Dear design office,

I buy for a group of port authorities and water utilities. Their crews inspect quay walls, intakes and dam faces, mostly with divers. We want a small tethered underwater drone with thrusters, a camera and lights, which one person can carry and launch. The framework tender covers 2,000 a year, and we check the figures below at acceptance.

It works down to 150 m, in fresh water and in the sea, sealed to IP68. It must hover, make way against a current of 1 m/s from ahead, and hold its nose 45 degrees up or down to look under soffits. We need at least 2,000 lumens. One charge must last 4 hours of ordinary inspection; our dive logs show a mean draw of 24 W.

It travels in a case with room for 430 x 390 x 190 mm, and weighs at most 5 kg in air.

Our tethers are 150 m long and end in an 8-pin plug with an M16 x 1 nut, 20 mm across. The surface unit sends data over one pair and 5 V on a wake line. Our chargers give 12.6 V at 3 A through the same connector. With the tether unplugged, the vehicle must be dead. It must also carry and power our 0.7 kg gripper, which has the same type of plug and four M3 screws on an 18 x 20 mm pattern. One of those screws can see 100 N.

Crews will free a snagged vehicle by its tether: allow 1,000 N straight up, or up and aft at 45 degrees. They will also set it down hard, with 150 N on one side. Our own workshops must be able to change a thruster or a lamp without opening the sealed electronics.

Regards,
Purchasing, Ports and Water Group

# The design

**What the brief fixes**

At 150 m the water presses with 15 bar, or 1.5 MPa. Four hours at 24 W take 96 Wh, and a 12.6 V charger means three lithium cells in series. The vehicle must weigh almost exactly what it displaces, so each gram of structure has to be floated. The case limits the width to 390 mm, thrusters included.

**A flooded skin round a dry tube**

A dry hull would be the simplest to fill. But its deck is about 132 mm wide and nearly flat. At 30 MPa in plastic, a long clamped plate needs 132 x √(0.5 x 1.5 / 30) = 21 mm of wall. I flood the fairing instead, which lets its wall be 2.5 mm, and keep the electronics dry in one round tube. Two smaller tubes would double the four cap seals and add a cable between them.

The tube is 6061-T6, 85 mm outside and 204 mm long. Between the sockets its wall is thinned to 2 mm, where the hoop stress is 1.5 x 41.5 / 2 = 31 MPa. Even as an endless tube that wall would buckle only at 69,000 / 3.56 x (2 / 41.5)³ = 2.2 MPa. Polycarbonate would need about 6 mm for the same margin, and would keep the heat in.

The rear cap is a 10 mm plate. Unpierced it sees 1.24 x 1.5 x (38 / 10)² = 27 MPa; three times that at its holes is still well below the yield of 276 MPa. The camera's glass, 5 mm thick on a lip of 32 mm mean diameter, sees about 19 MPa; the lamps' 2.5 mm glass, on 17.5 mm, sees 23. Toughened glass bears about 120.

**Six thrusters, none sideways**

Four upright thrusters give heave, pitch and roll; two lying ones give surge and yaw. The camera can then be fixed, because the whole vehicle tilts. Two upright thrusters could trim pitch or roll, but not both under an off-centre gripper. Eight thrusters would add sideways motion, but two more motors and ducts would have to be floated too.

The rear ducts have their axes 45 mm above the floor. In line with the middle ducts, their intakes would sit 30 mm behind a duct wall. The price is a pitching moment of 42 N x 0.045 m = 1.9 N m at full thrust ahead, which costs the upright thrusters about 7 N each.

**The thruster**

All six share one motor, a potted outrunner that runs flooded. A dry motor needs a rotating seal against 15 bar, six times over. At 0.0174 N m/A and 8 A it gives 0.139 N m. The propeller, 64.6 mm across in a 66 mm bore, then gives an estimated 21 N. The magnet ring is bonded to the rotor cap and the propeller is screwed to that cap, so the torque bypasses the 3 mm shaft. Each of the two screws, 8 mm off the axis, carries 0.139 / 0.016 = 9 N. Two sealed 683 bearings take the thrust; their life in dirty water is to be tested.

The motor mounts and propellers are glass-filled polypropylene, which does not swell in water.

**Holding the ducts**

The fairing splits at the height of the camera's axis, through the upright ducts, so their motor mounts are trapped between the halves. The nearest screws lie about 51 mm inboard of the duct's axis, so a hook at each duct's outer side keeps the halves shut against the thrust.

The rear ducts lie across the hull's mould direction, so they are separate mouldings on hollow arms. Thrust puts 21 N x 111 mm = 2.3 N m on each arm's screws. One 2 mm plate and six M4 screws clamp both arms to posts in the stern, so that they work as one beam. I estimate 75 N at a screw.

**Floating level in two waters**

The vehicle displaces an estimated 3.93 litres, so in sea water it floats only if it weighs about 4.0 kg. Two blocks of rigid foam at 0.26 g/cm³, a 200 m grade, fill the fairing round the tube. Each litre lifts 0.77 kg. Sea water lifts 3.93 x 25 = 98 g more than fresh. A stainless plate of 58 x 80 x 3 mm weighs 96 g under water and comes off for fresh.

**Power, heat and leads**

Nine 18650 cells of 3.5 Ah give 10.8 V and 10.5 Ah, which is 113 Wh. Over 100 Wh, the pack ships as declared dangerous goods, and a crew may fly with it only if the airline agrees. It weighs about 9 x 48 + 25 = 457 g, 7 g more than with 3 Ah cells; an opening of 46 x 36 mm in the 1.5 mm tray saves as much.

All thrusters at peak, with lamps and gripper, would take 52 A, or 17 A a cell. Cells of 3.5 Ah are mostly rated for about 10 A, so the controller holds the pack to 3 x 10 = 30 A even in short bursts. Full thrust ahead fills that by estimate, so its current must be measured: 2 x 8 = 16 A for the rear pair, 4 x 8 x 7 / 21 = 11 A for the upright thrusters, and 3 A for lamps and electronics. With the gripper it does not fit: holding that up takes as much as 13 x 8 / 21 = 5 A and its supply 2 A, which leaves 20 of those 27 A, and the rear pair about three quarters of its thrust. All six at once get only about half their peak current. The main switch closes only while the surface unit feeds its 5 V.

The six speed controllers lie on an aluminium bar against the rear cap. Over its 23 mm length it resists with 0.023 / (167 x 0.0009) = 0.15 K/W, and the cap stands in water.

Motor leads are 4 mm thick and lamp leads 2.5 mm. They run through the arms to sealed plugs on the rear cap, so a thruster or lamp is changed with the tube shut.

**Light beside the lens**

Two 1,500 lm lamps sit on the front ducts, 133 mm either side of the lens, so less lit silt lies in front of it. Each has an aluminium body in the water. A lamp body inside the tube would put its 9 W among the electronics.

**Made 2,000 times a year**

That volume pays for injection moulds: PC-ABS for the fairing, ducts, rings and cones. They ask for 0.6 degrees of draft, and about 3 degrees where mould halves shut on each other. Sealed round pieces are turned from 6061; those of the tube are anodised. Flat pieces are laser-cut, the skids are bent 7 mm rod, and the floats are foamed in shut moulds. Cells, stators, magnet rings, bearings, sockets, seals, glass and camera are bought.

**Assembly and service**

The electronics go onto the rear cap and slide into the tube, which is closed and checked under vacuum through its relief valve. The upright motors and the lamps are plugged in on the bench. Then the lower hull takes its float, rear arms, housing and thrusters, and the upper float and deck close it with nine screws. Top rings, lamp pods and skids follow.

**Check against the brief**

- Depth 150 m, IP68: the stresses above hold; a pressure test must prove the seals.
- Hovering, in fresh and sea water: to be tested in a tank. The surplus lift is only about 35 g, and the foam loses some 20 g of it at depth.
- 1 m/s ahead: to be tested. With 0.03 m² of front and a drag coefficient of 1, drag is 15 N; the rear pair gives 24 N at rated torque, standing still. That leaves at most 9 N for the tether. Across the current even a 4 mm one drags with 0.5 x 1,000 x 1.2 x 0.004 = 2.4 N a metre, and at the rear pair's peak (42 - 15) / 2.4 = 11 m of it would stop the vehicle. The manual must therefore have crews bring the tether down on a weighted line astern, so that it trails along the current; whether they can is to be asked of the buyer. A propeller pushes less in a stream than standing still, so the test must also show that the rear motors can run for long above their rated torque.
- 45 degrees of pitch: to be tested. The righting moment is about 0.14 N m, or 0.5 N per upright thruster.
- 2,000 lumens: the emitters give 3,000; losses in reflector and glass are to be tested.
- 4 hours: met, 3 x 3.5 x 10.8 / 24 = 4.7 h, which leaves 15% for age and cold; a pack that has lost more must be renewed. Full light or a strong current also shortens it. Cells of 3 Ah would give 97.2 / 24 = 4.05 h from a new, warm pack, and miss the 4 hours with an aged or cold one.
- Case: met, 384 x 347 x 164 mm in 430 x 390 x 190 mm.
- 5 kg: met, at 4.0 kg. The build must be held near that, or it sinks.
- Tether, charger and gripper interfaces: the fits are met, with 8-pin M16 x 1 sockets, a 21 mm well for the 20 mm nut and four M3 inserts at 18 x 20 mm; the charging path takes 12.6 V at 3 A. Pin order and the gripper's voltage and current are not in the brief, so the buyer must give them before release. Dead when unplugged: met, as the main switch opens.
- Carrying the gripper: to be tested. The floats have only about 35 g to spare, so the upright thrusters must hold up its weight, at most 7 N, and that shortens the dive. The lugs lie under the stern, behind all four: with the weight there, the middle pair pushes up with 7 x 208 / 142 = 10 N and the front pair down with 3 N. The gripper's lead must also reach 215 mm forward to its socket, and a short gripper would work out of the camera's sight. The buyer has yet to state its reach, lead and height, for which the skids leave 34 mm; if they do not suit, lugs or skids must change.
- 100 N at a gripper screw: to be tested in the moulded lugs.
- 1,000 N on the tether: the tube's 2.9 mm land sees 1,000 / (π x 21 x 2.9) = 5 MPa of shear round the socket's flange. The plastic floor under the two housing screws is the weaker link: straight up, the rear one pulls with up to 1,000 x 136 / 214 = 636 N. The floor's bending, there and at 45 degrees, must be worked out first and then tested; if it is too weak, a metal plate must spread the load.
- 150 N on a skid: the rod holds it; 150 x 138 / 4 over 33.7 mm³ is 154 MPa, under its yield of about 190. The moulded pads and bosses above it are to be tested.
- Thruster or lamp change: met, the tube stays shut. The deck has to come off, though, and for the lamps and upright motors the housing is lifted out too.

Three more weak spots stay open. The vehicle cannot move sideways, so it must turn into a cross current; does that suit the crews' work? The rear ducts clear the ground by only 4.5 mm; rough ground needs taller skids, for which the case leaves 26 mm. Motors and lamps rely on water for cooling, so out of water the controller dims the lamps and allows only a short motor run.

design.py (build123d, millimetres) builds the pieces and their assembly, and ends with product, the parts list, where each made piece names the folder of its shop programs. Its other words: bodies: what moves as one, the first standing still; joins: how the copies of a body hold; joints: a tree, each at 0 in the pose drawn; cables: drawn only; order: each copy with the way it comes from, and how far; show: about six seconds of the product at work; yearly: how many are made in a year; spec: the ratings, loads, sizes and flows of such a product; drives: what moves each axis; tools: tool points with their payload; balances: it walks, flies, swims or balances. Part 1 of 3:

FILE: design.py
"""Tethered six-thruster underwater camera drone: a flooded fairing and foam floats round an aluminium pressure housing."""
import math
from functools import cache

from build123d import *


# Hull. The nose points to -y. Camera, lamps and housing lie at the height of the seam.
WALL = 2.5
DRAFT = math.tan(math.radians(0.6))
SHUT_OFF = math.tan(math.radians(3.2))  # draft of an opening's edge, where the halves of its mould shut on each other
BELLY, SEAM, DECK = 44, 90, 126
NOSE_Y, WAIST_Y, POOP_Y = -111, 58, 92  # centre of the round nose, start of the stern's taper, centre of the cover's rear end
STEP_Y = (60, 66)  # the seam climbs to the tail plate between these
TAIL_Z = (117.5, 121)
TAIL = [(58, 56, 0), (92, 96, 14), (92, 187, 7), (45, 167, 30)]  # half of the tail plate: x, y, corner radius
# Rows: z, half width, half width of the stern, y where the stern is that wide, y of its end
TUB = [(BELLY, 38, 30, 125, 141), (46, 48.5, 37, 125, 148), (51, 57, 42, 125, 154), (59, 63, 44, 125, 157), (69, 66.5, 44.8, 125, 158.3),
       (80, 68.2, 45.2, 125, 159), (91, 69, 45.8, 125, 159.6), (102, 69.3, 49, 123, 160.4), (111, 69.5, 58, 116, 161.8), (119, 69.7, 69, 106, 164)]
TOPSIDE = [(89, 69, 72.5, 100, 164.5), (120, 68.2, 72, 100, 164)]
SHOULDER = [TOPSIDE[1], (122.5, 67.9, 69, 97, 161.4), (124.6, 67.1, 67.2, 94, 159.3), (DECK, 66, 66, POOP_Y, 158)]
TAIL_BLEND = [(120.8, 63, 80, 106, 165.4), (121.9, 63, 73.8, 101, 163), (123.6, 63, 69.6, 96.5, 160.8), (125.4, 63, 66, POOP_Y, 157.8)]
TOP_ROOM = [(88, 66.6, 66.6, 100, 161.5), (119, 65.8, 65.8, 100, 160.5), (DECK - WALL, 64, 64, 94, 156)]
DECK_FILLET = WALL / 2  # inside, between deck and side
HATCH = 51  # half width of the opening under the cover
NOSE_BOSS = [(31, 182), (31.6, 177), (34, 171), (34, 160)]  # radius, distance ahead of the origin
LUG_X, LUG_Y, LUG_Z, LUG_W, LUG_L, LUG_WEB_Z = 9, 98, 34, 8.4, 30, 38  # accessory lugs under the belly
LUG_SCREW_PITCH = 20  # a tool is screwed to four M3 inserts in the lugs
DRAIN_Y, DRAIN = (-135, -98, 56), (18, 3)
STERN_DRAIN_Z, STERN_DRAIN = 62, (9, 5)
# Trim weight for salt water
WEIGHT_Y, WEIGHT, WEIGHT_CORNER, WEIGHT_SCREW_Y = -14, (58, 80, 3), 8, (-39, 11)

# Short arms. Rows: x, leading y, trailing y, half height
FRONT_ARM = [(62, -121, -55, 14.5), (112, -121, -85, 12)]
MID_ARM = [(62, -23, 45, 14.5), (112, 9, 45, 12)]
ARM_BLEND = [(65, 7), (69, 3.4), (73, 1.3), (79, 0.2), (88, 0), (99, 0), (112, 0)]  # x, how far the arm swells into the hull
DUCT_BLEND = 2  # between each short arm and its duct
ROOT_FILLET = WALL / 2  # where a short arm's swell meets the hull's side

# Screw posts between the hull halves: x, y, height of the joint
POSTS = [*[(s * x, y, z) for s in (-1, 1) for x, y, z in ((82, -108.5, SEAM), (82, 16, SEAM), (53, -132, 112), (58, 50, 112))], (0, 147, 112)]
POST_D, WELL_D, POST_FLOOR, BOSS_D, PILOT_D, CLEAR_D = 9.4, 6, 4, 6.4, 2.2, 3.3
POST_FILLET = 1  # at the root of each post and boss that stands free of the sides

# Cover and fin
COVER_HALF, COVER_TOP, COVER_WALL = 65.5, 137, 2.5
CROWN_R, CROWN_HALF, SHOULDER_R = 660, 46, 33  # the cover's section: a flat crown between two tighter arcs
COVER_SCREWS = [(s * 55.5, y) for s in (-1, 1) for y in (-100, -10, 85)]
FIN = [(130, 19.5, 139, 6.3, 4.6), (164, 22, 108, 5, 3.4)]  # z, front y, rear y, front radius, rear radius
FIN_WALL, FIN_BLEND, FIN_EDGE = 2.1, 7, 3
SOCKET_Y, SOCKET_THREAD = -11, 16  # tether socket, M16 x 1
COLLAR_D, COLLAR_SEAT, COLLAR_NECK, COLLAR_WELL = 33, 136.3, 25, 21  # the well passes the tether's 20 mm nut
VENTS, VENT_W = 4, 5  # slots under the collar that let the air out as the hull floods

# Ducts
DUCT_X, FRONT_Y, MID_Y, DUCT_R, DUCT_WALL = 133.5, -110, 32, 40, 2.2
DUCT_Z, DUCT_END_R = (65, 109), (36.8, 38.6)  # lower and upper end
MOTOR_Z = 82  # the upright motors' mounting faces
FRONT_CLOCK = 10  # the front mounts and rings are turned aft by this angle
REAR_X, REAR_Z, REAR_Y, REAR_R, REAR_MOTOR_Y = 131, 45, (102, 177), 40.5, 120
BORE_R = 33
LINER_R, LINER_Z, LINER_RIM_R, LINER_RIM_Z = 34.8, (-14, 20.6), 36, 18.5  # the motor mount lines the duct
LEDGE_FILLET, LINER_CHAMFER = 0.9, 0.7  # in the corners of the steps that hold an upright liner, and on the liner's foot
END_ROOM, CRUSH_RIB = 0.4, (0.4, 1.2)  # over each upright liner; four ribs cross it, this wide at tip and root, and give to a long liner
LINER_STEP = MOTOR_Z + LINER_Z[1] + END_ROOM
RING_TOP_R, RING_H, DOME_R = 36.8, 5.5, 15
LIP_R, BARB, BARB_R = 34.6, 0.4, 22  # the upright ducts' lip, and the reach and curve of the barbs under it
BARB_Z, REAR_BARB_BACK = (-1.85, -3.4, -5.7), -1.25  # a barb's back, crest and foot, from the duct's end
PRISE = (6, 1)  # notches for a blade under the rear rings and the nose cones: width, height
STRUT_Z = (-1.5, 1)  # a ring's struts, at the ring and at the dome
STRUT_FLARE = [(3, 0.05), (1.4, 0.3), (0.3, 0.9), (-1.2, 1.6)]  # distance from the ring, how far a strut swells into it
KEY_W, KEY_H = 4, 1.8  # keys that clock mount and ring
# A hook holds the halves of each upright duct together at its outer side
HOOK_R, HOOK_W, HOOK_BARB, HOOK_Z = (35.2, 36.65), 6, 0.6, (97.5, 100.2)  # z: the barb's underside, the tip
HOOK_PLAY = 0.15  # between barb and ledge
HOOK_CLOCK, HOOK_ROOM = 20, 0.45  # the front hooks stand this far aft, clear of the rings' barbs; flats on the liner let them give

# Rear arms. They meet hull and duct without a blend, which would end in a feather edge
# Rows: (x, z) underneath, (x, z) on top, leading y, trailing y
REAR_ARM = [((30, 78.6), (30, 108.4), 95, 132), ((66, 78), (66, 109), 92, 146), ((73.5, 77.6), (76.5, 108), 91.5, 148.5),
            ((80, 76.2), (87, 104.7), 92, 150), ((85, 72.8), (97, 99.2), 94, 151.5), ((88, 67), (106, 92.3), 98, 152.5),
            ((89.6, 59), (114, 85.5), 102.5, 154), ((92.5, 51), (121, 78.5), 106.5, 155.5), ((97.5, 43), (127, 71.5), 110, 157)]
ARM_SPLIT_Y = 116  # each arm is hollow, and its back is welded on along this plane
ROOT_X, SPINE_Y, SPINE_H = 32.5, (102.5, 106.5), 24  # the root ends just inside the stern, and an upright spine runs on from it
ARM_ROOT = [(0, 80), (60, 80), (52, 94), (46, SPINE_Y[0]), (ROOT_X + 0.1, SPINE_Y[0]), (ROOT_X, SPINE_Y[1]),
            (ROOT_X + SHUT_OFF * (ARM_SPLIT_Y - SPINE_Y[1]), ARM_SPLIT_Y), (ROOT_X + 8, 170), (0, 170)]
CATCH_R, CATCH_W = 37.2, 3  # groove for the rear ring's barbs
ARM_PINS = [(70, 104.6), (107.5, 86)]  # their bosses join the arm's wall
ARM_LAND_Z = 55  # the arm's back ends here in a land, where it grazes the duct
# Each half of a root ends in a flange and a tongue. One plate and six M4 screws clamp all four to posts, so the arms work as one beam.
# 21 N of thrust gives 75 N at a screw, where friction holds 150. The outer posts are braced to the stern's side
FLANGE_X, SILL, TONGUE_Z, TONGUE_TIP, TONGUE_EDGE = 35.8, (36.8, 88), (82.5, 86.5), 1.5, 131  # the back's flange is a sill, out to x and up to z
WEB_X, WEB_T = 70, 1.6  # a web carries each tongue on inside the arm
WINDOW_GAP = 0.5  # between arm and stern; at full thrust the arm moves 0.1 there, and 0.3 when the drone turns on the spot
TONGUE_SCREWS, TONGUE_HOLE_D = [(6.5, 122.5), (27, 111.5), (27, 126.5)], 4.1
ARM_PLATE, ARM_PLATE_CORNER, ARM_PLATE_HOLE_D = (64, 24.5, 2), 3, 4.2
LEAD_WAY_Y, LEAD_WAY_D = 125, 14.5  # the hole from duct to arm passes the motor's plug

# Motor, along z from its mounting face
BASE_D, BASE_H, BASE_SCREW_R = 26.6, 5, 8.5
LEAD_D, LEAD_Z, LEAD_NOTCH_X = 4, 2.5, 9.5
FLUSH_D, FLUSH_R, FLUSH_ANGLES = 4, 8, (30, 150, 210, 330)  # holes in rotor cap and hub: air leaves the bell, and water runs through it
STEM_D, STEM_H, STEM_COLLAR_D, STEM_BORE = 9.5, 19.5, 11.5, 5.8
STATOR_D, STATOR_Z, POLES, MAGNETS = 22, (8, 18), 9, 12
BELL_D, BELL_BORE, BELL_Z, BELL_BOSS_D = 27, 25.2, (7, 21, 23, 25), 4.2  # z: mouth, and the cap's underside, step and top
SHAFT_D, SHAFT_END, CLIP_D, CLIP_T, SHIM_T = 3, -2.6, 2.3, 0.6, 0.5  # DIN 6799 clip
CLIP_WAY = (13, 8)  # slot in the mount's floor, along which the clip slides off so that the rotor can be drawn out
KNURL_D = 3.08  # the shaft's end in the rotor cap; the knurl's teeth are left out
BEARING_D, BEARING_W, BEARING_PRESS = 7, 3, 0.01  # 683 bearing

# Hub and propeller, along z from the motor's mounting face
HUB_R, FLOOR_T, SKIRT_Z, CONE_TIP = 15.2, 2.2, -8, -17
CUP_FILLET, STRUT_FILLET = 1, 1.4  # on both sides of the cup's floor, and at both ends of the mount's struts
MOTOR_CHAMFER = 0.6  # on motor base and rotor cap: it clears the fillets in cup and hub
CONE_SEAT_D, CONE_SEAT_L, CONE_LUG = 26.9, 3.6, (5, 1.2, 0.5)  # the lugs that hold the nose cone: width, height, reach
CONE_SEAM = (0.6, 0.25)  # the line across its dome: width, depth
# The motor's lead crosses the duct on a saddle, and a cover that snaps over both presses it onto two ridges
SADDLE_END, SADDLE_Z, SADDLE_RIB = 28, (-1.2, 0.3), (1.6, -5)  # it stops short of the liner, so that the lead can be laid in; rib: width, foot
RIDGE_X, RIDGE = (18, 24), (1, 0.8)  # width, height
LEAD_COVER_X, LEAD_COVER_WALL, LEAD_COVER_BARB = (13.5, 15.3, 32.7), 1.2, 0.55  # x: its tongue in the cup's slot, its two ends
PROP_R, PROP_Z, PROP_SCREW_R, PROP_PITCH = 32.3, (6.5, 27), 8, 46  # pitch
BLADES, BLADE_T, BLADE_Z = 3, 1.6, 14.3
HUB_FILLET = BLADE_T / 2  # at each blade's root, and inside the hub
BLADE = [(10, 7), (16.5, 14), (22, 19), (27.5, 19), (33, 11)]  # distance from the axis, half width

# Lamp, along z from the axis of its duct
POD = [(22, 32, 19.5), (63, 17.1, 17)]  # z, half width, half height; it meets the duct without a blend
LAMP_BEZEL_D, LAMP_OPENING, LAMP_SLEEVE_D, LAMP_THREAD, LAMP_GLASS = 30.5, 19, 28.5, 24, (22.5, 2.5)
LAMP_Z = dict(anchor=35.9, seat=37.1, shoulder=40.4, screw=43.5, back=46.7, run_out=49.5, sleeve=51.5, floor=53.7, land=56.65, glass=57.8,
              rim=58, front=63)
LAMP_NECK_D, LAMP_ANCHOR_D, LAMP_FLATS, LAMP_SEAL_D, LAMP_ROOM_D = 12, 16, 8, 18.5, 16.4
LAMP_SPANNER = 27  # across the flats of the bezel's sleeve
POD_ROOM = [(22, 29.8, 17.3), (LAMP_Z["rim"], 16.7, 15.6)]
POD_SCREW, POD_TAP = (2, 6, 4.5), (2, 0.4, 5.5, 6.5)  # under each pod, countersunk: thread, length, head
LAMP_LEAD_R, LAMP_LEAD_D, LAMP_BUSH_D = 6.2, 2.5, 3.5

# Pressure housing
TUBE_Y, TUBE_D, TUBE_BORE, SEAL_BORE = (-142, 62), 85, 75, 76
RELIEFS, RELIEF_BORE = [(-96, -23), (1, 28.5)], 81  # the wall is thinned between the sockets; it bears 15 bar at 31 MPa
RELIEF_RAMP = (RELIEF_BORE - TUBE_BORE) / 2  # each relief ends in chamfers, up which the battery's cradles slide
CAP_PRISE = (1.5, 2)  # steps in the tube's ends, by which two blades lever a cap out: length, depth
SPIGOT_L, SPIGOT_D = 14, 75.85  # with room for the anodising
SPIGOT_BORE, REAR_SPIGOT_BORE = 66, 68
GROOVE_D, GROOVE_W, GROOVE_Z = 72.9, 2.8, (-5.5, -10.8)  # for O-rings 72 x 2, squeezed 22%
CAP_SEAL_D = (GROOVE_D + SEAL_BORE) / 2  # through the middle of a fitted ring's cord
FLANGE_T, CAP_SCREW_R, CAP_SCREWS = 10, 40.4, 6
BOND_WASHER = (2.2, 4.5, 0.3)  # toothed, on a bare seat under each cap screw: it bonds caps and tube to each other, and so to the anode
# A socket goes in from inside. Its flange seals on a seat there, the flat of its thread keys it in the wall, and its nut is outside,
# where a 19 mm socket wrench goes straight on. The flange takes the tether's pull.
SOCKET_FLAT, SOCKET_FLAT_D, SOCKET_SEAT, SOCKET_SEAT_D = 41, 27, 38.1, 21.5
SOCKET_H, SOCKET_KEY, SOCKET_FLANGE, SOCKET_BOOT, SOCKET_NUT = 13.2, 7.1, (21, 2.5), (10, 6), (19, 3)
SOCKET_SEAL, SOCKET_GROOVE = (17, 1), (16.4, 19.2, 0.75)  # O-ring, squeezed 25%; its groove in the flange: inside, outside, depth
# The accessory socket lies ahead of the battery, turned to the right so that its plug passes 8 mm beside a gripper 40 mm thick
ACCESSORY_Y, ACCESSORY_TURN, ACCESSORY_WAY = -117, 30, (27, 32, 25)  # the opening in the belly: x, width, length
BLANK_D, BLANK_L, BLANK_GRIP = 20, 9, (13, 4)  # its blanking cap, with a hexagon that stands out of the belly
VALVE_Y, VALVE_FLAT, VALVE_FLAT_D, VALVE_THREAD, VALVE_WAY = 39, 41.5, 18, 10, 21  # relief valve, reached through the belly
# Blind tapped holes: thread, pitch, depth of thread, depth of drill
CAP_TAP, FOOT_TAP, BRIDGE_TAP = (2, 0.4, 7, 8), (4, 0.7, 7.6, 8.8), (3, 0.5, 6.3, 7.3)
PORT_THREAD, PORT_BORE, PORT_SEAL_D, WINDOW = 44, 30, 34, (42, 5)
GASKET_T = (0.8, 1)  # between window and bezel: fitted and free thickness
PORT_Z = dict(cone=22, sleeve=25.5, lock=28.4, thread=30, land=37.5, glass=39, rim=40.5, ribs=45, front=48)
# The bezel is tightened to 15 N m on a shoulder of the port cap. Two set screws, which the hull covers, then enter the groove
# behind the thread, so that it can be neither turned nor backed off.
PORT_SHOULDER_D, PORT_GROOVE_D, LOCK_SCREW = 49, 42, (3, 5)
# Rear cap's M8 x 1 ports: x, height over the axis
MOTOR_PORTS = [(s * x, z) for x, z in ((8.5, 11), (26, 11), (8.5, 27.5)) for s in (-1, 1)]
LAMP_PORTS, SENSOR_PORT, WET_PORT = [(-22, -17), (22, -17)], (8, -27), (-8, -27)
PORTS = [*MOTOR_PORTS, *LAMP_PORTS, SENSOR_PORT, WET_PORT]
# The leads' plugs, M10 x 1. Their hexagons stand far enough apart for a slotted socket wrench 17.5 across.
PLUG_FLATS, PLUG_THREAD, PLUG_Z = 12, 10, (4, 9, 15)  # from the cap: mouth, end of the socket, end of the plug
PLUG_D = PLUG_FLATS / math.cos(math.radians(30))
ANODE, ANODE_CORE = (18, 6), (9, 2)  # under the belly, on the rear cap's screw, which bears on its steel core and not on the zinc

# Camera bezel
BEZEL_D, BEZEL_OPENING, BEZEL_SLEEVE_D = 61, 33, 52
BEZEL_BREAK = 0.4  # chamfer on the opening's edge, where a finger wipes the window
RIBS, RIB_D, RIB_DEPTH = 72, 2, 0.5

# Electronics; heights are over the housing's axis
TRAY_Y, TRAY_W, TRAY_T, TRAY_Z = (-137, 39), 62, 1.5, 2
TRAY_BEND_R, TAB_DROP, TAB_HOLE_Z = 1.5, -14, -7
TRAY_FLANGE_Y, TRAY_FLANGE_DROP = (-104, 28), -5.5  # both sides are folded down beside the battery
REAR_TAB_W, REAR_TAB_X, FRONT_TAB_W, FRONT_TAB_X = 50, 20, 11, 22
TRAY_WINDOW, TRAY_WINDOW_SIZE = (19, -82.5), (17, 13)  # way for the battery's leads and plugs
TRAY_OPENING, TRAY_OPENING_SIZE = (0, -29), (46, 36)  # under the power board; it saves the 7 g that the battery's 3.5 Ah cells add
BRIDGE_W, BRIDGE_H = 60, 15  # the bar between tray and rear cap, which takes the electronics' heat to the water
PLATE_D, PLATE_T, CAMERA_SCREW = 65.5, 2, 11
PLATE_NOTCH, PLATE_FLAT = (28, 19), 26  # the plate passes both sockets and their leads: width and height of its notch, distance of its flat
COUPLER, COUPLER_Z, COUPLER_WAY = (10, 7, 7), -19, 4  # on the plate, for the accessory socket's lead
PLATE_SHIM, LENS_GAP = 0.5, 0.5  # washers are added or left out to set the lens this close to the window, where it sees all 160 degrees
BOARD_T, BOARD_Z, SPACER_L = 1.6, 8, 10
POWER_Y, POWER_SIZE, POWER_HOLES = -20, (60, 80), [(-25.5, 17), (25.5, 17), (-25.5, -35), (5.5, -35)]
CONTROL_Y, CONTROL_SIZE, CONTROL_HOLES = -110, (44, 48), [(x, y) for x in (-18, 18) for y in (-12, 12)]
ESC_Y, ESC_SIZE, ESC_PITCH, ESC_PLUG_PITCH, ESC_MOTOR_PLUG = 48, (10, 26, 5), 10.2, 9.6, (8, 6, 5)
BATTERY_PLUG, BATTERY_PIN_PITCH, LAMP_PLUG, TETHER_PLUG = (19, -23.6), 7.2, (17.5, 16), (0, 16)  # on the power board
ACCESSORY_PLUG, POWER_LINK, GUARD_PLUG = (-22, -26), (-13, -35), (7, -27.5)
CONTROL_PLUGS = dict(link=(-15.3, 20), speed=(-3.2, 20), sensor=(6.9, 20), camera=(-8, -20), modem=(8, -20), thermistor=(14, 20), water=(17.5, 0))
CELL_R, CELL_PITCH, PACK_Y, STRAP_Y, PAD_T = 9.7, 18.6, (-104, 32), (-68, 10), 0.8  # 18650 cells in their sleeve
BUFFER, BUFFER_GAP = (22, 12, 6.4), 5.5  # a rubber pad stops each end of the pack against a tab of the tray
# Two rubber cradles carry pack and tray on the tube's unrelieved bore: at 50 g they bear 0.4 MPa
CRADLE_Y, CRADLE_W, CRADLE_L, CRADLE_D, CRADLE_Z = (PACK_Y[0] + 5, SOCKET_Y), 44, 10, 74.9, (-31.5, -26)  # z: between the cells, and beside them

# Floats
FLOAT_GAP, FLOAT_DENSITY = 0.3, 0.26  # room round them; g/cm3, a subsea grade for 200 m
LANES = (45, 50)  # the front and the middle motors' leads run aft at these x
WING_X, FIN_FLOAT_Z = 92, 157  # how far they reach into the short arms and the fin
LOWER_WINGS = [(-91, -45), (-35, 9)]  # from y, to y
FLANK_X, FLANK_Y, STERN_FLOAT_Y = 57, 84, 134.5  # its flanks beside the rear cap; from here aft the lower float fills the stern

# Skids
SKID_D, SKID_X, SKID_Y, SKID_BEND_R = 7, 60, (-86, 52), 17
SKID_END_X, SKID_SCREW_X, SKID_FLAT = 20, 27, 14  # the flattened ends
SKID_PAD_X = 43  # a pad on the belly bears on the round rod and spares its flat end
SKID_TOP = BELLY - SKID_D / 2 - 0.5
SKID_SEAT = SKID_TOP + 0.2 * SKID_D

SIDES = (-1, 1)
DUCTS = [(s * DUCT_X, y) for y in (FRONT_Y, MID_Y) for s in SIDES]
DUCT_CLOCKS = [FRONT_CLOCK, 180 - FRONT_CLOCK, 0, 180]  # where each motor's lead leaves
HOOKS = [Location((x, y, 0), (0, 0, a)) for (x, y), a in zip(DUCTS, (180 - HOOK_CLOCK, HOOK_CLOCK, 180, 0))]
LUG_SCREWS = [(s * LUG_X, LUG_Y + t * LUG_SCREW_PITCH / 2) for s in SIDES for t in SIDES]
SKID_SCREWS = [(s * SKID_SCREW_X, y) for s in SIDES for y in SKID_Y]
WEIGHT_SCREWS = [(s * 16, y) for s, y in zip(SIDES, WEIGHT_SCREW_Y)]
FEET_Y = (TUBE_Y[0] - FLANGE_T / 2, TUBE_Y[1] + FLANGE_T / 2)
TONGUE_POSTS = [(s * x, y) for s in SIDES for x, y in TONGUE_SCREWS]
ARM_PLATE_Y = SPINE_Y[1] + 0.5 + ARM_PLATE[1] / 2
ALONG_Y = Plane((0, 0, SEAM), (1, 0, 0), (0, 1, 0)).location
FORWARD = Plane((0, 0, SEAM), (1, 0, 0), (0, -1, 0)).location
REAR_AXIS = Plane((REAR_X, 0, REAR_Z), (1, 0, 0), (0, 1, 0)).location
UP = (Align.CENTER, Align.CENTER, Align.MIN)


def outline(points, plane=Plane.XZ):
    """A face through (u, v); a third number is the radius of an arc that ends there, positive if it turns left."""
    edges = []
    for a, b in zip(points, [*points[1:], points[0][:2]]):
        p, q = Vector(*a[:2]), Vector(*b[:2])
        if len(b) > 2:
            bulge = math.copysign(abs(b[2]) - math.sqrt(b[2] ** 2 - (q - p).length ** 2 / 4), b[2])
            edges.append(Edge.make_three_point_arc(p, (p + q) / 2 + (q - p).normalized().cross(Vector(0, 0, 1)) * bulge, q))
        else:
            edges.append(Edge.make_line(p, q))
    return Face(Wire(edges)).moved(plane.location)


def filleted(face, radius, *corners):
    """A section in the XZ plane, with those corners (u, v) rounded."""
    return face.fillet_2d(radius, [face.vertices().sort_by_distance((u, 0, v))[0] for u, v in corners])


def turned(points):
    """A solid of revolution about z through (radius, z)."""
    return Solid.revolve(outline(points), 360, Axis.Z)


def peg(x, y, d, z0, z1, draft=DRAFT):
    """An upright pin that is d across at z0 and widens toward z1."""
    return Pos(x, y) * turned([(0, z0), (d / 2, z0), (d / 2 + draft * abs(z1 - z0), z1), (0, z1)])


def pad(x, y, width, length, z0, z1, radius=0.0, draft=2 * DRAFT):
    """An upright block of that size at z0, which widens toward z1."""
    ends = []
    for z, more in ((z0, 0), (z1, draft * abs(z1 - z0))):
        face = Face.make_rect(width + 2 * more, length + 2 * more)
        ends.append(Pos(x, y, z) * (face.fillet_2d(radius + more, face.vertices()) if radius else face).outer_wire())
    return Solid.make_loft(ends, ruled=True)


def through_pad(x, y, width, length, z0, z1, radius=0.0):
    """A pad that breaks through a moulding's skin."""
    return pad(x, y, width, length, z0, z1, radius, SHUT_OFF)


def across(points):
    """A solid through the whole width, from its side view."""
    return Solid.extrude(outline(points, Plane.YZ.offset(-150)), (300, 0, 0))


def polar(radius, degrees):
    return radius * math.cos(math.radians(degrees)), radius * math.sin(math.radians(degrees))


def cap_radius(r, rise):
    """The radius of a sphere whose cap is 2 r across and that high."""
    return (r * r + rise * rise) / (2 * rise)


def plan(z, half, stern, stern_y, end):
    """The hull's outline at one height: round nose, straight sides, a waist and a round stern."""
    run = (stern_y - WAIST_Y) / 2.6
    side = [Edge.make_line((half, NOSE_Y, z), (half, WAIST_Y, z)),
            Edge.make_bezier((half, WAIST_Y, z), (half, WAIST_Y + run, z), (stern, stern_y - run, z), (stern, stern_y, z))]
    poop = Edge.make_three_point_arc((stern, 0, 0), (0, stern, 0), (-stern, 0, 0))
    poop = poop.transform_geometry(Matrix([[1, 0, 0, 0], [0, (end - stern_y) / stern, 0, stern_y], [0, 0, 1, z]]))
    nose = Edge.make_three_point_arc((-half, NOSE_Y, z), (0, NOSE_Y - half, z), (half, NOSE_Y, z))
    return Wire([nose, *side, poop, *(e.mirror(Plane.YZ) for e in side[::-1])])


@cache
def tub(inset=0.0):
    """The lower hull's body, or what lies that far inside it."""
    rows = []
    for k, row in enumerate(TUB):
        a, b = TUB[max(k - 1, 0)], TUB[min(k + 1, len(TUB) - 1)]
        slope = [(q - p) / (b[0] - a[0]) for p, q in zip(a, b)]
        lift = inset * (slope[1] / math.hypot(1, slope[1]) if k else 1)
        half, stern, end = (row[i] + slope[i] * lift - inset * math.hypot(1, slope[i]) for i in (1, 2, 4))
        rows.append(plan(row[0] + lift, half, stern, row[3] - inset / 3, end))
    return Solid.make_loft(rows)


def top_room(inset=0.0):
    """The room inside the upper hull, or what lies that far inside it."""
    room = Solid.make_loft([plan(z - inset * (z > SEAM), half - inset, stern - inset, y, end - inset) for z, half, stern, y, end in TOP_ROOM],
                           ruled=True)
    return room.fillet(DECK_FILLET - inset, room.edges().group_by(Axis.Z)[-1])


def arch(a, b, rise, lean=0.04):
    """A streamlined half section that stands on the line from a to b."""
    a, b, rise = Vector(a), Vector(b), Vector(rise)
    poles = [a + (b - a) * u + rise * v for u, v in ((0, 0), (lean / 3, 0.8), (0.22, 1.2), (0.78, 1.2), (1 - lean / 3, 0.8), (1, 0))]
    return Wire([Edge.make_bezier(*poles), Edge.make_line(b, a)])


@cache
def short_arms(way, inset=0.0):
    """The four short arms' upper (way 1) or lower (way -1) halves, or the room in them."""
    arms, past = [], 0.5 + inset / 4
    for root, tip in (FRONT_ARM, MID_ARM):
        rows = []
        for x, swell in [(x - inset * (x < 70), swell - inset) for x, swell in ARM_BLEND]:
            y0, y1, high = (p + (q - p) * (x - root[0]) / (tip[0] - root[0]) for p, q in zip(root[1:], tip[1:]))
            rows.append(arch((x, y0 - swell, SEAM - way * past), (x, y1 + swell, SEAM - way * past), (0, 0, way * (high + swell + past))))
        arms += [arm := Solid.make_loft(rows), arm.mirror(Plane.YZ)]
    return arms


def barrel(way, inset=0.0):
    """The upper or lower half of an upright duct's outside."""
    z, r = DUCT_Z[way > 0], DUCT_END_R[way > 0]
    end = [(r - inset, z - way * inset, 160)] if way > 0 else [(r + 0.3 - inset, z + 1.5, -125), (r - 1.5 - inset, z + inset, -2.2)]
    return turned([(0, SEAM - way * 0.8), (DUCT_R - inset, SEAM - way * 0.8), *end, (0, z - way * inset)])


def arms_and_ducts(way):
    """The upper or lower halves of the short arms, each blended into its duct."""
    halves = []
    for arm, (x, y) in zip(short_arms(way)[::2], DUCTS[1::2]):
        skins = arm, Pos(x, y) * Rot(0, 0, 90) * barrel(way)
        with BuildPart() as half:
            add(skins)
            add(pad(x, y, 200, 200, SEAM - way * 0.3, SEAM + way * 40, draft=0), mode=Mode.INTERSECT)
            fillet(half.edges().filter_by(lambda edge: all(skin.shell().distance_to(edge @ 0.5) < 0.01 for skin in skins)), DUCT_BLEND)
        halves += [half.part, half.part.mirror(Plane.YZ)]
    return halves


def arm_roots(edges, side, way):
    """Those of the edges in which the short arms' upper or lower halves meet the hull's side."""
    skins = side.shell(), Compound([arm.shell() for arm in short_arms(way)])
    near = edges.filter_by(lambda edge: FRONT_ARM[0][0] < abs((edge @ 0.5).X) < ARM_BLEND[2][0])
    return near.filter_by(lambda edge: all(skin.distance_to(edge @ 0.5) < 0.01 for skin in skins))


def duct_room(way):
    """The room for the motor mount: it stands on a ledge in the lower half and is held down by ribs under a step in the upper."""
    r, low, high = DUCT_R - DUCT_WALL, MOTOR_Z + LINER_Z[0], LINER_STEP
    if way > 0:
        catch, corner = DUCT_Z[1] - WALL, (r - 0.7, high)
        steps = [(*corner, 160), (LIP_R + BARB + 0.2, high), (LIP_R + BARB + 0.15, catch), (LIP_R, catch),
                 (LIP_R, DUCT_Z[1] + 1), (0, DUCT_Z[1] + 1)]
    else:
        corner = (LINER_R + 0.15, low)
        steps = [(LINER_R + 1, low + 3, -125), (LINER_R + 0.2, low + 2), corner,
                 (BORE_R + 0.2, low), (BORE_R + 1.2, DUCT_Z[0] - 1), (0, DUCT_Z[0] - 1)]
    return Solid.revolve(filleted(outline([(0, SEAM - way * 2), (r, SEAM - way * 2), *steps]), LEDGE_FILLET, corner), 360, Axis.Z)


def nose_boss(inset=0.0):
    """The collar round the camera port, or the opening in it. Its face leans back from the seam."""
    (r, front), back = NOSE_BOSS[0], NOSE_BOSS[-1][1] - inset
    boss = FORWARD * turned([(0, front + 2), (r - inset, front + 2), *[(a - inset, b) for a, b in NOSE_BOSS[1:-1]],
                             (NOSE_BOSS[-1][0] - inset, back), (0, back)]).rotate(Axis.Z, 35)
    wedge = [(-front, SEAM), (-front + 40 * DRAFT, SEAM + 40), (-front - 9, SEAM + 40), (-front - 9, SEAM - 40), (-front + 40 * DRAFT, SEAM - 40)]
    return boss if inset else boss.cut(Solid.extrude(outline(wedge, Plane.YZ.offset(-50)), (100, 0, 0)))


def under_seam(top=TAIL_Z[0]):
    """All that lies under the seam."""
    reach = STEP_Y[0] + (STEP_Y[1] - STEP_Y[0]) * (top - SEAM) / (TAIL_Z[0] - SEAM)
    side = Solid.extrude(outline([(-300, -40), (-300, SEAM), (STEP_Y[0], SEAM), (reach, top), (300, top), (300, -40)], Plane.YZ.offset(-300)),
                         (600, 0, 0))
    half = [(280, -50), (280, SEAM), (101, SEAM), (99, top + 1)]
    return Solid.extrude(outline([*half, *[(-x, z) for x, z in half[::-1]]], Plane.XZ.offset(310)), (0, 620, 0)).intersect(side).solids()[0]


def seam_notch(half, high):
    """A drafted notch in both sides of the seam, through the front of a duct."""
    section = [(-half - high / 50, 0), (-half, high), (half, high), (half + high / 50, 0), (half, -high), (-half, -high)]
    return Solid.extrude(outline(section, Plane.XZ.offset(35.5)), (0, -5.5, 0))


def lamp_ways(shape=seam_notch):
    """Notches in the front ducts: one keys the flats of the lamp's neck, and one passes its lead."""
    neck, wire = shape(LAMP_FLATS / 2 + 0.1, LAMP_NECK_D / 2 + 0.1), shape(8.5, 2)
    return [Pos(s * DUCT_X, FRONT_Y, SEAM) * notch for s in SIDES for notch in (neck, Rot(0, 0, -s * 25) * wire)]


def lamp_seats(way):
    """Blocks in the front ducts' walls, each of which a lamp grips between its anchor and its shoulder."""
    seat, shoulder, end = LAMP_Z["seat"], LAMP_Z["shoulder"], SEAM + way * 13.2
    section = [(-seat - 0.1, SEAM), (-seat + 0.04, end), (-shoulder + 0.1, end), (-shoulder - 0.04, SEAM)]
    bar = Solid.extrude(Pos(-7, 0) * outline(section, Plane.YZ), (14, 0, 0))
    drafted = bar.intersect(pad(0, -seat, 13.4, 20, end, SEAM)).solids()[0]
    return [Pos(s * DUCT_X, FRONT_Y) * drafted for s in SIDES]


def on_duct_wall(section, width, z0, z1, draft=2 * DRAFT):
    """A piece of a ring about a duct's axis, on +x; it is that wide at z0 and widens toward z1."""
    return turned(section).rotate(Axis.Z, 180).intersect(pad(DUCT_R, 0, DUCT_R, width, z0, z1, draft=draft)).solids()[0]


def duct_hook():
    """It snaps 0.5 over the ledge. With the top ring off, a blade down the window frees it."""
    (inner, outer), (catch, tip), root = HOOK_R, HOOK_Z, MOTOR_Z + LINER_Z[0] + 1.9
    wall, crest = DUCT_R - DUCT_WALL + 0.8, outer + HOOK_BARB
    return on_duct_wall([(inner - 0.15, root), (outer - 0.6, root), (wall, SEAM - 4), (wall, SEAM), (outer, SEAM), (outer, catch), (crest, catch),
                         (crest - 0.02, catch + 0.5), (outer - 0.3, tip), (inner + 0.18, tip)], HOOK_W, tip + 1, root - 1)


def hook_ledge():
    r, wall, top = HOOK_R[1] + 0.03, DUCT_R - DUCT_WALL + 0.5, LINER_STEP + 0.5
    return on_duct_wall([(r + 0.6, SEAM), (wall, SEAM), (wall, top), (r, top), (r + 0.13, SEAM + 2)], HOOK_W + 4, SEAM - 1, top + 1)


def hook_window():
    """The way of the blade that moulds the ledge's top; the top ring covers it."""
    r, low, high = HOOK_R[1] + HOOK_BARB + 0.1, HOOK_Z[0] - HOOK_PLAY, DUCT_Z[1] + 1
    blade = [(LIP_R - 0.6, low), (r, low), (r + 0.13, high), (LIP_R - 0.6 - SHUT_OFF * (high - low), high)]
    return on_duct_wall(blade, HOOK_W + 0.9, low - 1, high + 1, SHUT_OFF)


def crush_ribs():
    """They bear on the upright liners' rims, between the keys."""
    (tip, root), low = CRUSH_RIB, LINER_STEP - END_ROOM - 0.03
    section = [(-tip / 2, low), (tip / 2, low), (root / 2, LINER_STEP + 0.1), (-root / 2, LINER_STEP + 0.1)]
    rib = Solid.extrude(outline(section, Plane.YZ.offset(LIP_R + BARB + 0.3)), (2.2, 0, 0))
    return [Location((x, y, 0), (0, 0, clock + a)) * rib for (x, y), clock in zip(DUCTS, DUCT_CLOCKS) for a in range(45, 360, 90)]


def straight_arm_row(x):
    """A section of the rear arm's straight part, which lies between its first two rows."""
    a, b = ([low[1], high[1], *ends] for low, high, *ends in REAR_ARM[:2])
    share = (x - REAR_ARM[0][0][0]) / (REAR_ARM[1][0][0] - REAR_ARM[0][0][0])
    low, high, *ends = (p + (q - p) * share for p, q in zip(a, b))
    return (x, low), (x, high), *ends


def arm_window(more=WINDOW_GAP, reach=75):
    """The opening in the stern for the right rear arm."""
    ends = []
    for x in (ROOT_X, reach):
        (_, low), (_, high), y0, y1 = straight_arm_row(x)
        halves = [arch((x, ARM_SPLIT_Y, low - more), (x, ARM_SPLIT_Y, high + more), (0, y - ARM_SPLIT_Y, 0)) for y in (y0 - more, y1 + more)]
        ends.append(Wire([half.edges().sort_by(SortBy.LENGTH)[-1] for half in halves]))
    return Solid.make_loft(ends, ruled=True)


def lugs(inset=0.0):
    top = BELLY + 1 + inset
    return [*[pad(s * LUG_X, LUG_Y, LUG_W - 2 * inset, LUG_L - 2 * inset, LUG_Z + inset, top, 0.8) for s in SIDES],
            pad(0, LUG_Y, 2 * LUG_X, LUG_L - 4 - 2 * inset, LUG_WEB_Z + inset, top + 0.2)]


def stern_drain(length=8):
    with BuildPart() as drain:
        with BuildSketch(Plane((0, 153.5, STERN_DRAIN_Z), (1, 0, 0), (0, 1, 0))):
            SlotOverall(*STERN_DRAIN, rotation=90)
        extrude(amount=length)
    return drain.part


def tongue_face(way, y):
    """The height of a tongue's drafted top (way 1) or underside (way -1)."""
    return TONGUE_Z[way > 0] + way * DRAFT * (SPINE_Y[1] - y)


def floor_post(x, y, d, top):
    """A drafted post on the tub's floor, which flares into it."""
    floor = BELLY + WALL - 0.05
    root = (d / 2 + DRAFT * (top - floor), floor)
    toe = root[0] + POST_FILLET + 0.2
    section = outline([(0, floor - 0.5), (toe, floor - 0.5), (toe, floor), root, (d / 2, top), (0, top)])
    return Pos(x, y) * Rot(0, 0, 110) * Solid.revolve(filleted(section, POST_FILLET, root), 360, Axis.Z)


def arm_bed():
    """The rear arms' posts, with the ribs that brace the outer ones to the stern's sides, just under the windows."""
    (inner, middle), (outer, front), (_, rear) = TONGUE_SCREWS
    top, sill, thick = TONGUE_Z[0] - 1, REAR_ARM[1][0][1] - WINDOW_GAP - 0.2, 1.6
    room = across([(y, z) for y, z in ((SPINE_Y[0], tongue_face(-1, SPINE_Y[0])), (TONGUE_EDGE + 5, tongue_face(-1, TONGUE_EDGE + 5)),
                                       (TONGUE_EDGE + 5, DECK), (SPINE_Y[0], DECK))])
    posts = [floor_post(x, y, POST_D, TONGUE_Z[0] + 1).cut(room) for x, y in TONGUE_POSTS]
    ribs = [pad(s * outer, (front + rear) / 2, thick, rear - front, top, BELLY - 1, draft=DRAFT) for s in SIDES]
    ribs += [pad(s * (outer + 15), y, 30, thick, sill, BELLY - 1, draft=DRAFT) for s in SIDES for y in (front, rear)]
    ribs += [Location((s * outer, rear, 0), (0, 0, s * 50)) * pad(0, -14, thick, 28, sill, BELLY - 1, draft=DRAFT) for s in SIDES]
    return [*posts, *ribs, pad(0, middle, 2 * inner, thick, top, BELLY - 1, draft=DRAFT)]


def hull_ribs(more=0.0):
    """Ribs that tie the skids' bosses to the bilge."""
    return [pad(s * (SKID_SCREW_X + 14), y, 28, 1.6 + 2 * more, BELLY + 6 + more, BELLY - 1) for s in SIDES for y in SKID_Y]

def make_lower_hull():
    """The tub with the lower halves of the short arms and upright ducts. It floods through its drains."""
    with BuildPart() as hull:
        add([tub(), *arms_and_ducts(-1), nose_boss(), *lugs()])
        add([tub(WALL), *short_arms(-1, WALL), nose_boss(WALL + 0.2), *lugs(WALL)], mode=Mode.SUBTRACT)
        add([Pos(x, y) * Rot(0, 0, 90) * duct_room(-1) for x, y in DUCTS], mode=Mode.SUBTRACT)
        add(under_seam(), mode=Mode.INTERSECT)
        fillet(arm_roots(hull.edges(), tub(), -1), ROOT_FILLET)
        # Posts, skid bosses and the housing's saddles
        *side_posts, stern_post = (peg(x, y, POST_D, z, BELLY - 1) for x, y, z in POSTS if z > SEAM)
        add(stern_post.intersect(tub(WALL / 2)).solids()[0])
        fillet(hull.edges(Select.NEW), POST_FILLET)
        inside = [floor_post(x, y, 9, BELLY + 6.5) for x, y in SKID_SCREWS]
        inside += [floor_post(x, y, 7, BELLY + 5.4) for x, y in WEIGHT_SCREWS]
        inside += [pad(0, y + dy, 36, 1.8, BELLY + 8, BELLY - 1) for y in FEET_Y for dy in (-3.6, 3.6)]
        inside += [peg(0, y, 8, BELLY + 4.5, BELLY - 1) for y in FEET_Y]
        add([part.intersect(tub(WALL / 2)).solids()[0] for part in (*side_posts, *inside, *arm_bed(), *hull_ribs())])
        for x, y, z in POSTS:
            if z == SEAM:
                add([part for arm in short_arms(-1, WALL / 2) for part in (arm.intersect(peg(x, y, POST_D, z, z - 20)) or [])])
                fillet(hull.edges(Select.NEW), POST_FILLET)
        add(ALONG_Y * peg(0, 0, TUBE_D, FEET_Y[0] - 6, FEET_Y[1] + 6, 0), mode=Mode.SUBTRACT)
        add([peg(x, y, 10, SKID_SEAT, BELLY + 1) for x, y in SKID_SCREWS])
        add([pad(s * SKID_PAD_X, y, 4, SKID_D, SKID_TOP + SKID_D / 2, BELLY + 2, 1) for s in SIDES for y in SKID_Y])
        add([peg(x, y, LUG_W - 2, LUG_Z + 5.4, LUG_Z + 1) for x, y in LUG_SCREWS])
        add([*lamp_seats(-1), *[place * duct_hook() for place in HOOKS]])
        add([Pos(x, y) * Rot(0, 0, a) * pad(-LINER_R + 0.4, 0, 2, KEY_W - 0.3, MOTOR_Z + LINER_Z[0] + KEY_H - 0.2, MOTOR_Z + LINER_Z[0] - 0.5)
             for (x, y), a in zip(DUCTS, DUCT_CLOCKS)])
        holes = []
        for x, y, z in POSTS:
            holes += [peg(x, y, WELL_D, z - POST_FLOOR, BELLY - 2), peg(x, y, CLEAR_D, z - POST_FLOOR - 1, z, 0),
                      peg(x, y, BOSS_D + 0.3, z - 1, z + 1, 0.1)]
        for x, y in TONGUE_POSTS:
            holes += [peg(x, y, 5, TONGUE_Z[0] - 7.5, TONGUE_Z[0] + 2, 0), peg(x, y, WELL_D - 0.5, TONGUE_Z[0] - 9.5, BELLY - 12)]
        holes += [peg(x, y, 5, SKID_SEAT + 7, SKID_SEAT - 1, 0) for x, y in SKID_SCREWS]
        holes += [peg(x, y, 4, BELLY + 4.3, BELLY - 1, 0) for x, y in WEIGHT_SCREWS]
        holes += [peg(x, y, 4, LUG_Z + 4.3, LUG_Z - 1, 0) for x, y in LUG_SCREWS]
        holes += [peg(0, y, 4.5, BELLY - 1, BELLY + 6, 0) for y in FEET_Y]
        x, width, length = ACCESSORY_WAY
        holes += [peg(0, VALVE_Y, VALVE_WAY, BELLY + WALL + 1, BELLY - 1), pad(x, ACCESSORY_Y, width, length, BELLY + 6, BELLY - 1, 12, DRAFT)]
        add(holes, mode=Mode.SUBTRACT)
        with BuildSketch(Plane.XY.offset(BELLY - 1)):
            with Locations(*[(0, y) for y in DRAIN_Y]):
                SlotOverall(*DRAIN)
        extrude(amount=WALL + 2, mode=Mode.SUBTRACT)
        add([arm_window(), arm_window().mirror(Plane.YZ), stern_drain(), *lamp_ways()], mode=Mode.SUBTRACT)
    return hull.part


def tail_plate():
    corners = [*TAIL, *[(-x, y, r) for x, y, r in TAIL[::-1]]]
    with BuildPart() as plate:
        with BuildSketch(Plane.XY.offset(TAIL_Z[0])) as shape:
            Polygon(*[c[:2] for c in corners], align=None)
            for x, y, radius in corners:
                if radius:
                    fillet(shape.vertices().sort_by_distance((x, y, 0))[0], radius)
        extrude(amount=TAIL_Z[1] - TAIL_Z[0])
        fillet(plate.edges().filter_by(Axis.Z, reverse=True).filter_by(lambda e: e.center().Y > TAIL[0][1] + 1), 1.4)
    return plate.part


def hatch(inset, z0, z1):
    return pad(0, (NOSE_Y + POOP_Y) / 2, 2 * (HATCH - inset), POOP_Y - NOSE_Y + 2 * (HATCH - inset), z0, z1, HATCH - inset - 1)


def make_upper_hull():
    """The deck with the tail plate and the upper halves of the short arms and upright ducts."""
    side = Solid.make_loft([plan(*row) for row in TOPSIDE], ruled=True)
    with BuildPart() as hull:
        add([side, Solid.make_loft([plan(*row) for row in SHOULDER])])
        add([*arms_and_ducts(1), nose_boss()])
        add(under_seam(), mode=Mode.SUBTRACT)
        fillet(arm_roots(hull.edges(), side, 1), ROOT_FILLET)
        add([tail_plate(), Solid.make_loft([plan(*row) for row in TAIL_BLEND])])
        add([top_room(), *short_arms(1, WALL), nose_boss(WALL + 0.2)], mode=Mode.SUBTRACT)
        add([Pos(x, y) * Rot(0, 0, 90) * duct_room(1) for x, y in DUCTS], mode=Mode.SUBTRACT)
        # Screw bosses that enter the lower hull's posts
        add([peg(x, y, BOSS_D, z - 1, DECK - 1) for x, y, z in POSTS if z > SEAM])
        fillet(hull.edges(Select.NEW), POST_FILLET)
        add([part for x, y, z in POSTS if z == SEAM for arm in short_arms(1, WALL / 2)
             for part in (arm.intersect(peg(x, y, BOSS_D, z - 1, DECK)) or [])])
        fillet(hull.edges(Select.NEW), POST_FILLET)
        add([peg(x, y, BOSS_D, z - 1, z + 1) for x, y, z in POSTS if z == SEAM])
        add(hatch(0, DECK - WALL - 1, DECK + 1), mode=Mode.SUBTRACT)
        add([peg(x, y, PILOT_D, z + 9.6, z - 2) for x, y, z in POSTS], mode=Mode.SUBTRACT)
        add([*lamp_seats(1), *[place * hook_ledge() for place in HOOKS], *crush_ribs()])
        add([*lamp_ways(), *[place * hook_window() for place in HOOKS]], mode=Mode.SUBTRACT)
        with Locations(*[(x, y, DECK) for x, y in COVER_SCREWS]):
            CounterBoreHole(1.25, 2.8, 0.6, depth=WALL + 0.5)
    return hull.part


def dome(inset=0.0, foot=DECK):
    """The cover's body, or what lies that far inside it."""
    crown = (CROWN_HALF, COVER_TOP - inset - CROWN_HALF ** 2 / (2 * CROWN_R))
    edge = (COVER_HALF - inset * 0.9, DECK + 1.2 - inset * 0.5)
    section = outline([(0, foot), (edge[0] + 0.03, foot), edge, (*crown, SHOULDER_R - inset), (0, COVER_TOP - inset, CROWN_R)])
    half, end = Solid.extrude(Pos(0, NOSE_Y) * section, (0, POOP_Y - NOSE_Y, 0)), Solid.revolve(section, 180, Axis.Z)
    return half.fuse(half.mirror(Plane.YZ), Pos(0, POOP_Y) * end, Pos(0, NOSE_Y) * Rot(0, 0, 180) * end).clean().solids()[0]


def fin(inset=0.0):
    rows = []
    for z, front, rear, r0, r1 in FIN:
        r0, r1, front, rear = r0 - inset, r1 - inset, front + inset, rear - inset * 1.3
        a, b = Vector(0, front + r0), Vector(0, rear - r1)
        lean = math.degrees(math.asin((r0 - r1) / (b - a).length))
        p, q = a + Vector(*polar(r0, lean)), b + Vector(*polar(r1, lean))
        edges = [Edge.make_three_point_arc((-p.X, p.Y), (0, front), p), Edge.make_line(p, q),
                 Edge.make_three_point_arc(q, (0, rear), (-q.X, q.Y)), Edge.make_line((-q.X, q.Y), (-p.X, p.Y))]
        rows.append(Pos(0, 0, z - inset * (z > COVER_TOP)) * Wire(edges))
    return Solid.make_loft(rows, ruled=True)


def dome_and_fin(share=0.0, foot=DECK):
    """The cover's outside with the fin's blend, or what lies that share of the wall inside it."""
    skins = dome(share * COVER_WALL, foot), fin(share * FIN_WALL)
    with BuildPart() as body:
        add(skins)
        root = body.edges().filter_by(lambda edge: all(skin.shell().distance_to(edge @ 0.5) < 0.01 for skin in skins))
        fillet(root, FIN_BLEND + share * FIN_WALL)
    return body.part


def make_cover():
    with BuildPart() as cover:
        add(dome_and_fin())
        fillet(cover.edges().group_by(Axis.Z)[-1], FIN_EDGE)
        add(dome_and_fin(1, DECK - 1), mode=Mode.SUBTRACT)
        add([peg(x, y, 5.3, DECK - 0.6, DECK + 5.6) for x, y in COVER_SCREWS])
        add([peg(x, y, 1.75, DECK + 4.8, DECK - 1, 0) for x, y in COVER_SCREWS], mode=Mode.SUBTRACT)
        with Locations((0, SOCKET_Y, COLLAR_SEAT - COVER_WALL)):
            Cylinder(COLLAR_D / 2 + 1.5, 1.5, align=UP)
        with Locations((0, SOCKET_Y, COVER_TOP + 1)):
            CounterBoreHole(COLLAR_NECK / 2 + 0.3, COLLAR_D / 2 + 0.3, COVER_TOP + 1 - COLLAR_SEAT)
        with BuildSketch(Plane((0, SOCKET_Y, COLLAR_SEAT))):
            with PolarLocations(0, VENTS // 2, start_angle=45, angular_range=180):
                Rectangle(COLLAR_D + 2, VENT_W)
            Circle(COLLAR_D / 2 + 0.3, mode=Mode.INTERSECT)
        extrude(amount=-COVER_WALL - 0.5, mode=Mode.SUBTRACT)
    return cover.part


@cache
def rear_arm_half(way, inset=0.0):
    """The front (way -1) or rear (way 1) half of the right rear arm, or the room in it."""
    rows, past = [], inset / 4
    for low, high, *ends in [*map(straight_arm_row, range(REAR_ARM[0][0][0], REAR_ARM[1][0][0], 9)), *REAR_ARM[1:]]:
        a, b = (Vector(x, ARM_SPLIT_Y - way * past, z) for x, z in (low, high))
        along = (b - a).normalized() * inset
        rows.append(arch(a + along, b - along, (0, ends[way > 0] - ARM_SPLIT_Y - way * (inset - past), 0)))
    return Solid.make_loft(rows)


def rear_barrel(more=0.0):
    """The right rear duct's outside: radius, y."""
    return [(REAR_R - 3.5 + more, REAR_Y[0]), (REAR_R - 1.2 + more, REAR_Y[0] + 2.5, 3.2), (REAR_R + more, ARM_SPLIT_Y - 0.5, 62),
            (REAR_R - 0.4 + more, 145), (DUCT_END_R[1] + more, REAR_Y[1], 420)]


def rear_body(more=0.0):
    return REAR_AXIS * turned([(0, REAR_Y[0]), *rear_barrel(more), (0, REAR_Y[1])]).rotate(Axis.Z, 60)


def arm_root():
    return Solid.extrude(outline(ARM_ROOT, Plane.XY.offset(60)), (0, 0, 70))


def arm_pins(way, d, start, length):
    return [Plane((x, ARM_SPLIT_Y, z), (1, 0, 0), (0, way, 0)).location * peg(0, 0, d, start, start + length) for x, z in ARM_PINS]


def lead_way():
    """Where the motor's lead leaves the right rear duct for the arm."""
    way = Vector(-1, 0, 1).normalized()
    return Plane(Vector(REAR_X, LEAD_WAY_Y, REAR_Z) + way * BORE_R, z_dir=way)


def drafted_block(x0, x1, z0, z1, front, rear, at=SPINE_Y[1], way=1):
    """A block of that size at y = at, which thins toward its rear (way 1) or front (way -1) edge."""
    ends = []
    for y in (rear, front):
        more = way * DRAFT * (at - y)
        ends.append(outline([(x0 - more, z0 - more), (x1 + more, z0 - more), (x1 + more, z1 + more), (x0 - more, z1 + more)],
                            Plane.XZ.offset(-y)).outer_wire())
    return Solid.make_loft(ends, ruled=True)


def arm_web(way):
    """The web in the arm's front (way -1) or back (way 1)."""
    low, (front, rear) = (sum(TONGUE_Z) - WEB_T) / 2, sorted((ARM_SPLIT_Y, ARM_SPLIT_Y + way * 35))
    return drafted_block(FLANGE_X - 1, WEB_X, low, low + WEB_T, front, rear, ARM_SPLIT_Y, -way)


def tongue_holes(way):
    return [(x, y) for x, y in TONGUE_SCREWS if way * (y - ARM_SPLIT_Y) > 0]


@cache
def rear_duct_moulding():
    ledge, foot = REAR_MOTOR_Y + LINER_Z[0], TONGUE_Z[0] - 1
    with BuildPart() as duct:
        add(rear_arm_half(-1))
        add(rear_arm_half(-1, WALL).cut(REAR_AXIS * peg(0, 0, 2 * REAR_R + 0.2, ARM_SPLIT_Y + 2, REAR_Y[0] - 12)), mode=Mode.SUBTRACT)
        # Flange, web, spine, tongue and locating pins
        flange = drafted_block(ROOT_X - 1, FLANGE_X, BELLY, DECK, SPINE_Y[0] - 10, ARM_SPLIT_Y)
        add([part.intersect(rear_arm_half(-1, WALL / 2)).solids()[0] for part in (flange, arm_web(-1), *arm_pins(-1, 4, 0, 30))])
        add(arm_root(), mode=Mode.SUBTRACT)
        spine = [(TONGUE_TIP - 1, foot), (ARM_ROOT[3][0], foot), (ARM_ROOT[3][0], foot + SPINE_H), (ROOT_X - 3, foot + SPINE_H),
                 (TONGUE_TIP - 1, foot + SPINE_H / 3)]
        extrude(outline(spine, Plane.XZ.offset(-SPINE_Y[1])), SPINE_Y[1] - SPINE_Y[0], dir=(0, -1, 0), taper=1)
        add(drafted_block(TONGUE_TIP, FLANGE_X - 1, *TONGUE_Z, SPINE_Y[1] - 1, ARM_SPLIT_Y))
        add(arm_pins(1, 2.3, 2.5, -3))
        add(rear_body())
        bore = [(0, REAR_Y[0] - 1), (BORE_R + 3.2, REAR_Y[0] - 1), (BORE_R + 0.2, ledge - 1), (BORE_R + 0.2, ledge),
                (LINER_R + 0.15, ledge), (LINER_R + 0.2, ledge + 2),
                (LINER_RIM_R - 0.05, ledge + 4), (CATCH_R - 0.5, REAR_Y[1] - 0.8), (CATCH_R + 0.5, REAR_Y[1] + 1), (0, REAR_Y[1] + 1)]
        add(REAR_AXIS * turned(bore), mode=Mode.SUBTRACT)
        add(REAR_AXIS * Rot(0, 0, 45) * pad(LINER_R - 0.4, 0, 2, KEY_W - 0.3, ledge + KEY_H - 0.2, ledge - 0.5))
        add([REAR_AXIS * Rot(0, 0, a) * pad(CATCH_R, 0, 6, PRISE[0], REAR_Y[1] - PRISE[1], REAR_Y[1] + 1) for a in (45, 225)], mode=Mode.SUBTRACT)
        # The seam line along the outer side
        start, line = rear_barrel(0.05)[1][:2], rear_barrel(-0.25)[2:]
        extrude(REAR_AXIS * outline([start, *line, (REAR_R + 2, REAR_Y[1]), (REAR_R + 2, start[1])]), 0.3, both=True, mode=Mode.SUBTRACT)
    return duct.part


@cache
def make_right_rear_duct():
    with BuildPart() as duct:
        add(rear_duct_moulding())
        add([peg(x, y, TONGUE_HOLE_D, TONGUE_Z[0] - 1, TONGUE_Z[1] + 1, 0) for x, y in tongue_holes(-1)], mode=Mode.SUBTRACT)
        add(Solid.make_cylinder(LEAD_WAY_D / 2, 9, lead_way()), mode=Mode.SUBTRACT)
        add(REAR_AXIS * peg(0, 0, 2 * CATCH_R, REAR_Y[1] - WALL - CATCH_W, REAR_Y[1] - WALL, 0), mode=Mode.SUBTRACT)
    return duct.part


def make_left_rear_duct():
    with BuildPart() as duct:
        add(make_right_rear_duct().mirror(Plane.YZ))
    return duct.part


def under_land():
    """All that lies under the land in which the arm's back ends."""
    return across([(ARM_SPLIT_Y - 5, 0), (ARM_SPLIT_Y - 5, ARM_LAND_Z), (REAR_Y[1], ARM_LAND_Z + 4), (REAR_Y[1], 0)])


@cache
def arm_back_moulding():
    with BuildPart() as back:
        add(rear_arm_half(1))
        add(rear_arm_half(1, WALL), mode=Mode.SUBTRACT)
        # Sill, web, tongue and the pins' bosses
        sill = drafted_block(ROOT_X - 1, SILL[0], BELLY, SILL[1], ARM_SPLIT_Y, TONGUE_EDGE + 10, ARM_SPLIT_Y, -1)
        add([part.intersect(rear_arm_half(1, WALL / 2)).solids()[0] for part in (sill, arm_web(1), *arm_pins(1, 4.4, 0, 45))])
        add([*arm_pins(1, 2.45, 3.2, -4), arm_root(), rear_body(0.05)], mode=Mode.SUBTRACT)
        add(drafted_block(TONGUE_TIP, FLANGE_X + 0.5, *TONGUE_Z, ARM_SPLIT_Y, TONGUE_EDGE))
        add(under_land(), mode=Mode.SUBTRACT)
    return back.part


@cache
def make_right_arm_back():
    with BuildPart() as back:
        add(arm_back_moulding())
        add([peg(x, y, TONGUE_HOLE_D, TONGUE_Z[0] - 1, TONGUE_Z[1] + 1, 0) for x, y in tongue_holes(1)], mode=Mode.SUBTRACT)
    return back.part


def make_left_arm_back():
    with BuildPart() as back:
        add(make_right_arm_back().mirror(Plane.YZ))
    return back.part


def make_arm_plate():
    """It ties the two rear arms together, and spreads the screws' load over their tongues."""
    with BuildPart() as plate:
        with BuildSketch():
            RectangleRounded(*ARM_PLATE[:2], ARM_PLATE_CORNER)
            with Locations(*[(x, y - ARM_PLATE_Y) for x, y in TONGUE_POSTS]):
                Circle(ARM_PLATE_HOLE_D / 2, mode=Mode.SUBTRACT)
        extrude(amount=ARM_PLATE[2])
    return plate.part


def strut_section(r, z, thick, down, up):
    """It is thickest at height z, and has round edges."""
    low, high = thick / 2 - 0.04 * down, thick / 2 - 0.04 * up
    points = [(thick / 2, z), (high, z + up - high * 0.8), (-high, z + up - high * 0.8, high * 1.03), (-thick / 2, z)]
    points += [(-low, z - down + low * 0.8), (low, z - down + low * 0.8, low * 1.03)] if down > thick else [(down - thick / 2, z - down),
                                                                                                            (thick / 2 - down, z - down)]
    return outline(points, Plane.YZ.offset(r))


def strut(r0, r1, *sizes):
    """A radial vane along x."""
    return Solid.extrude(strut_section(r0, *sizes), (r1 - r0, 0, 0))


def mount_strut():
    """A vane from cup to liner, which flares into both."""
    thick, down, up, inner, outer = 3, LEAD_Z - SKIRT_Z - 0.5, 1.8, HUB_R - 0.4 + STRUT_FILLET, BORE_R + 0.15 - STRUT_FILLET
    arc = [(run, STRUT_FILLET - rest) for rest, run in (polar(STRUT_FILLET, a) for a in range(0, 81, 20))]
    flares = [Solid.make_loft([strut_section(r + way * run, LEAD_Z, thick + 2 * swell, down + swell / 4, up + swell).outer_wire()
                               for run, swell in arc]) for r, way in ((inner, -1), (outer, 1))]
    return strut(inner, outer, LEAD_Z, thick, down, up).fuse(*flares)
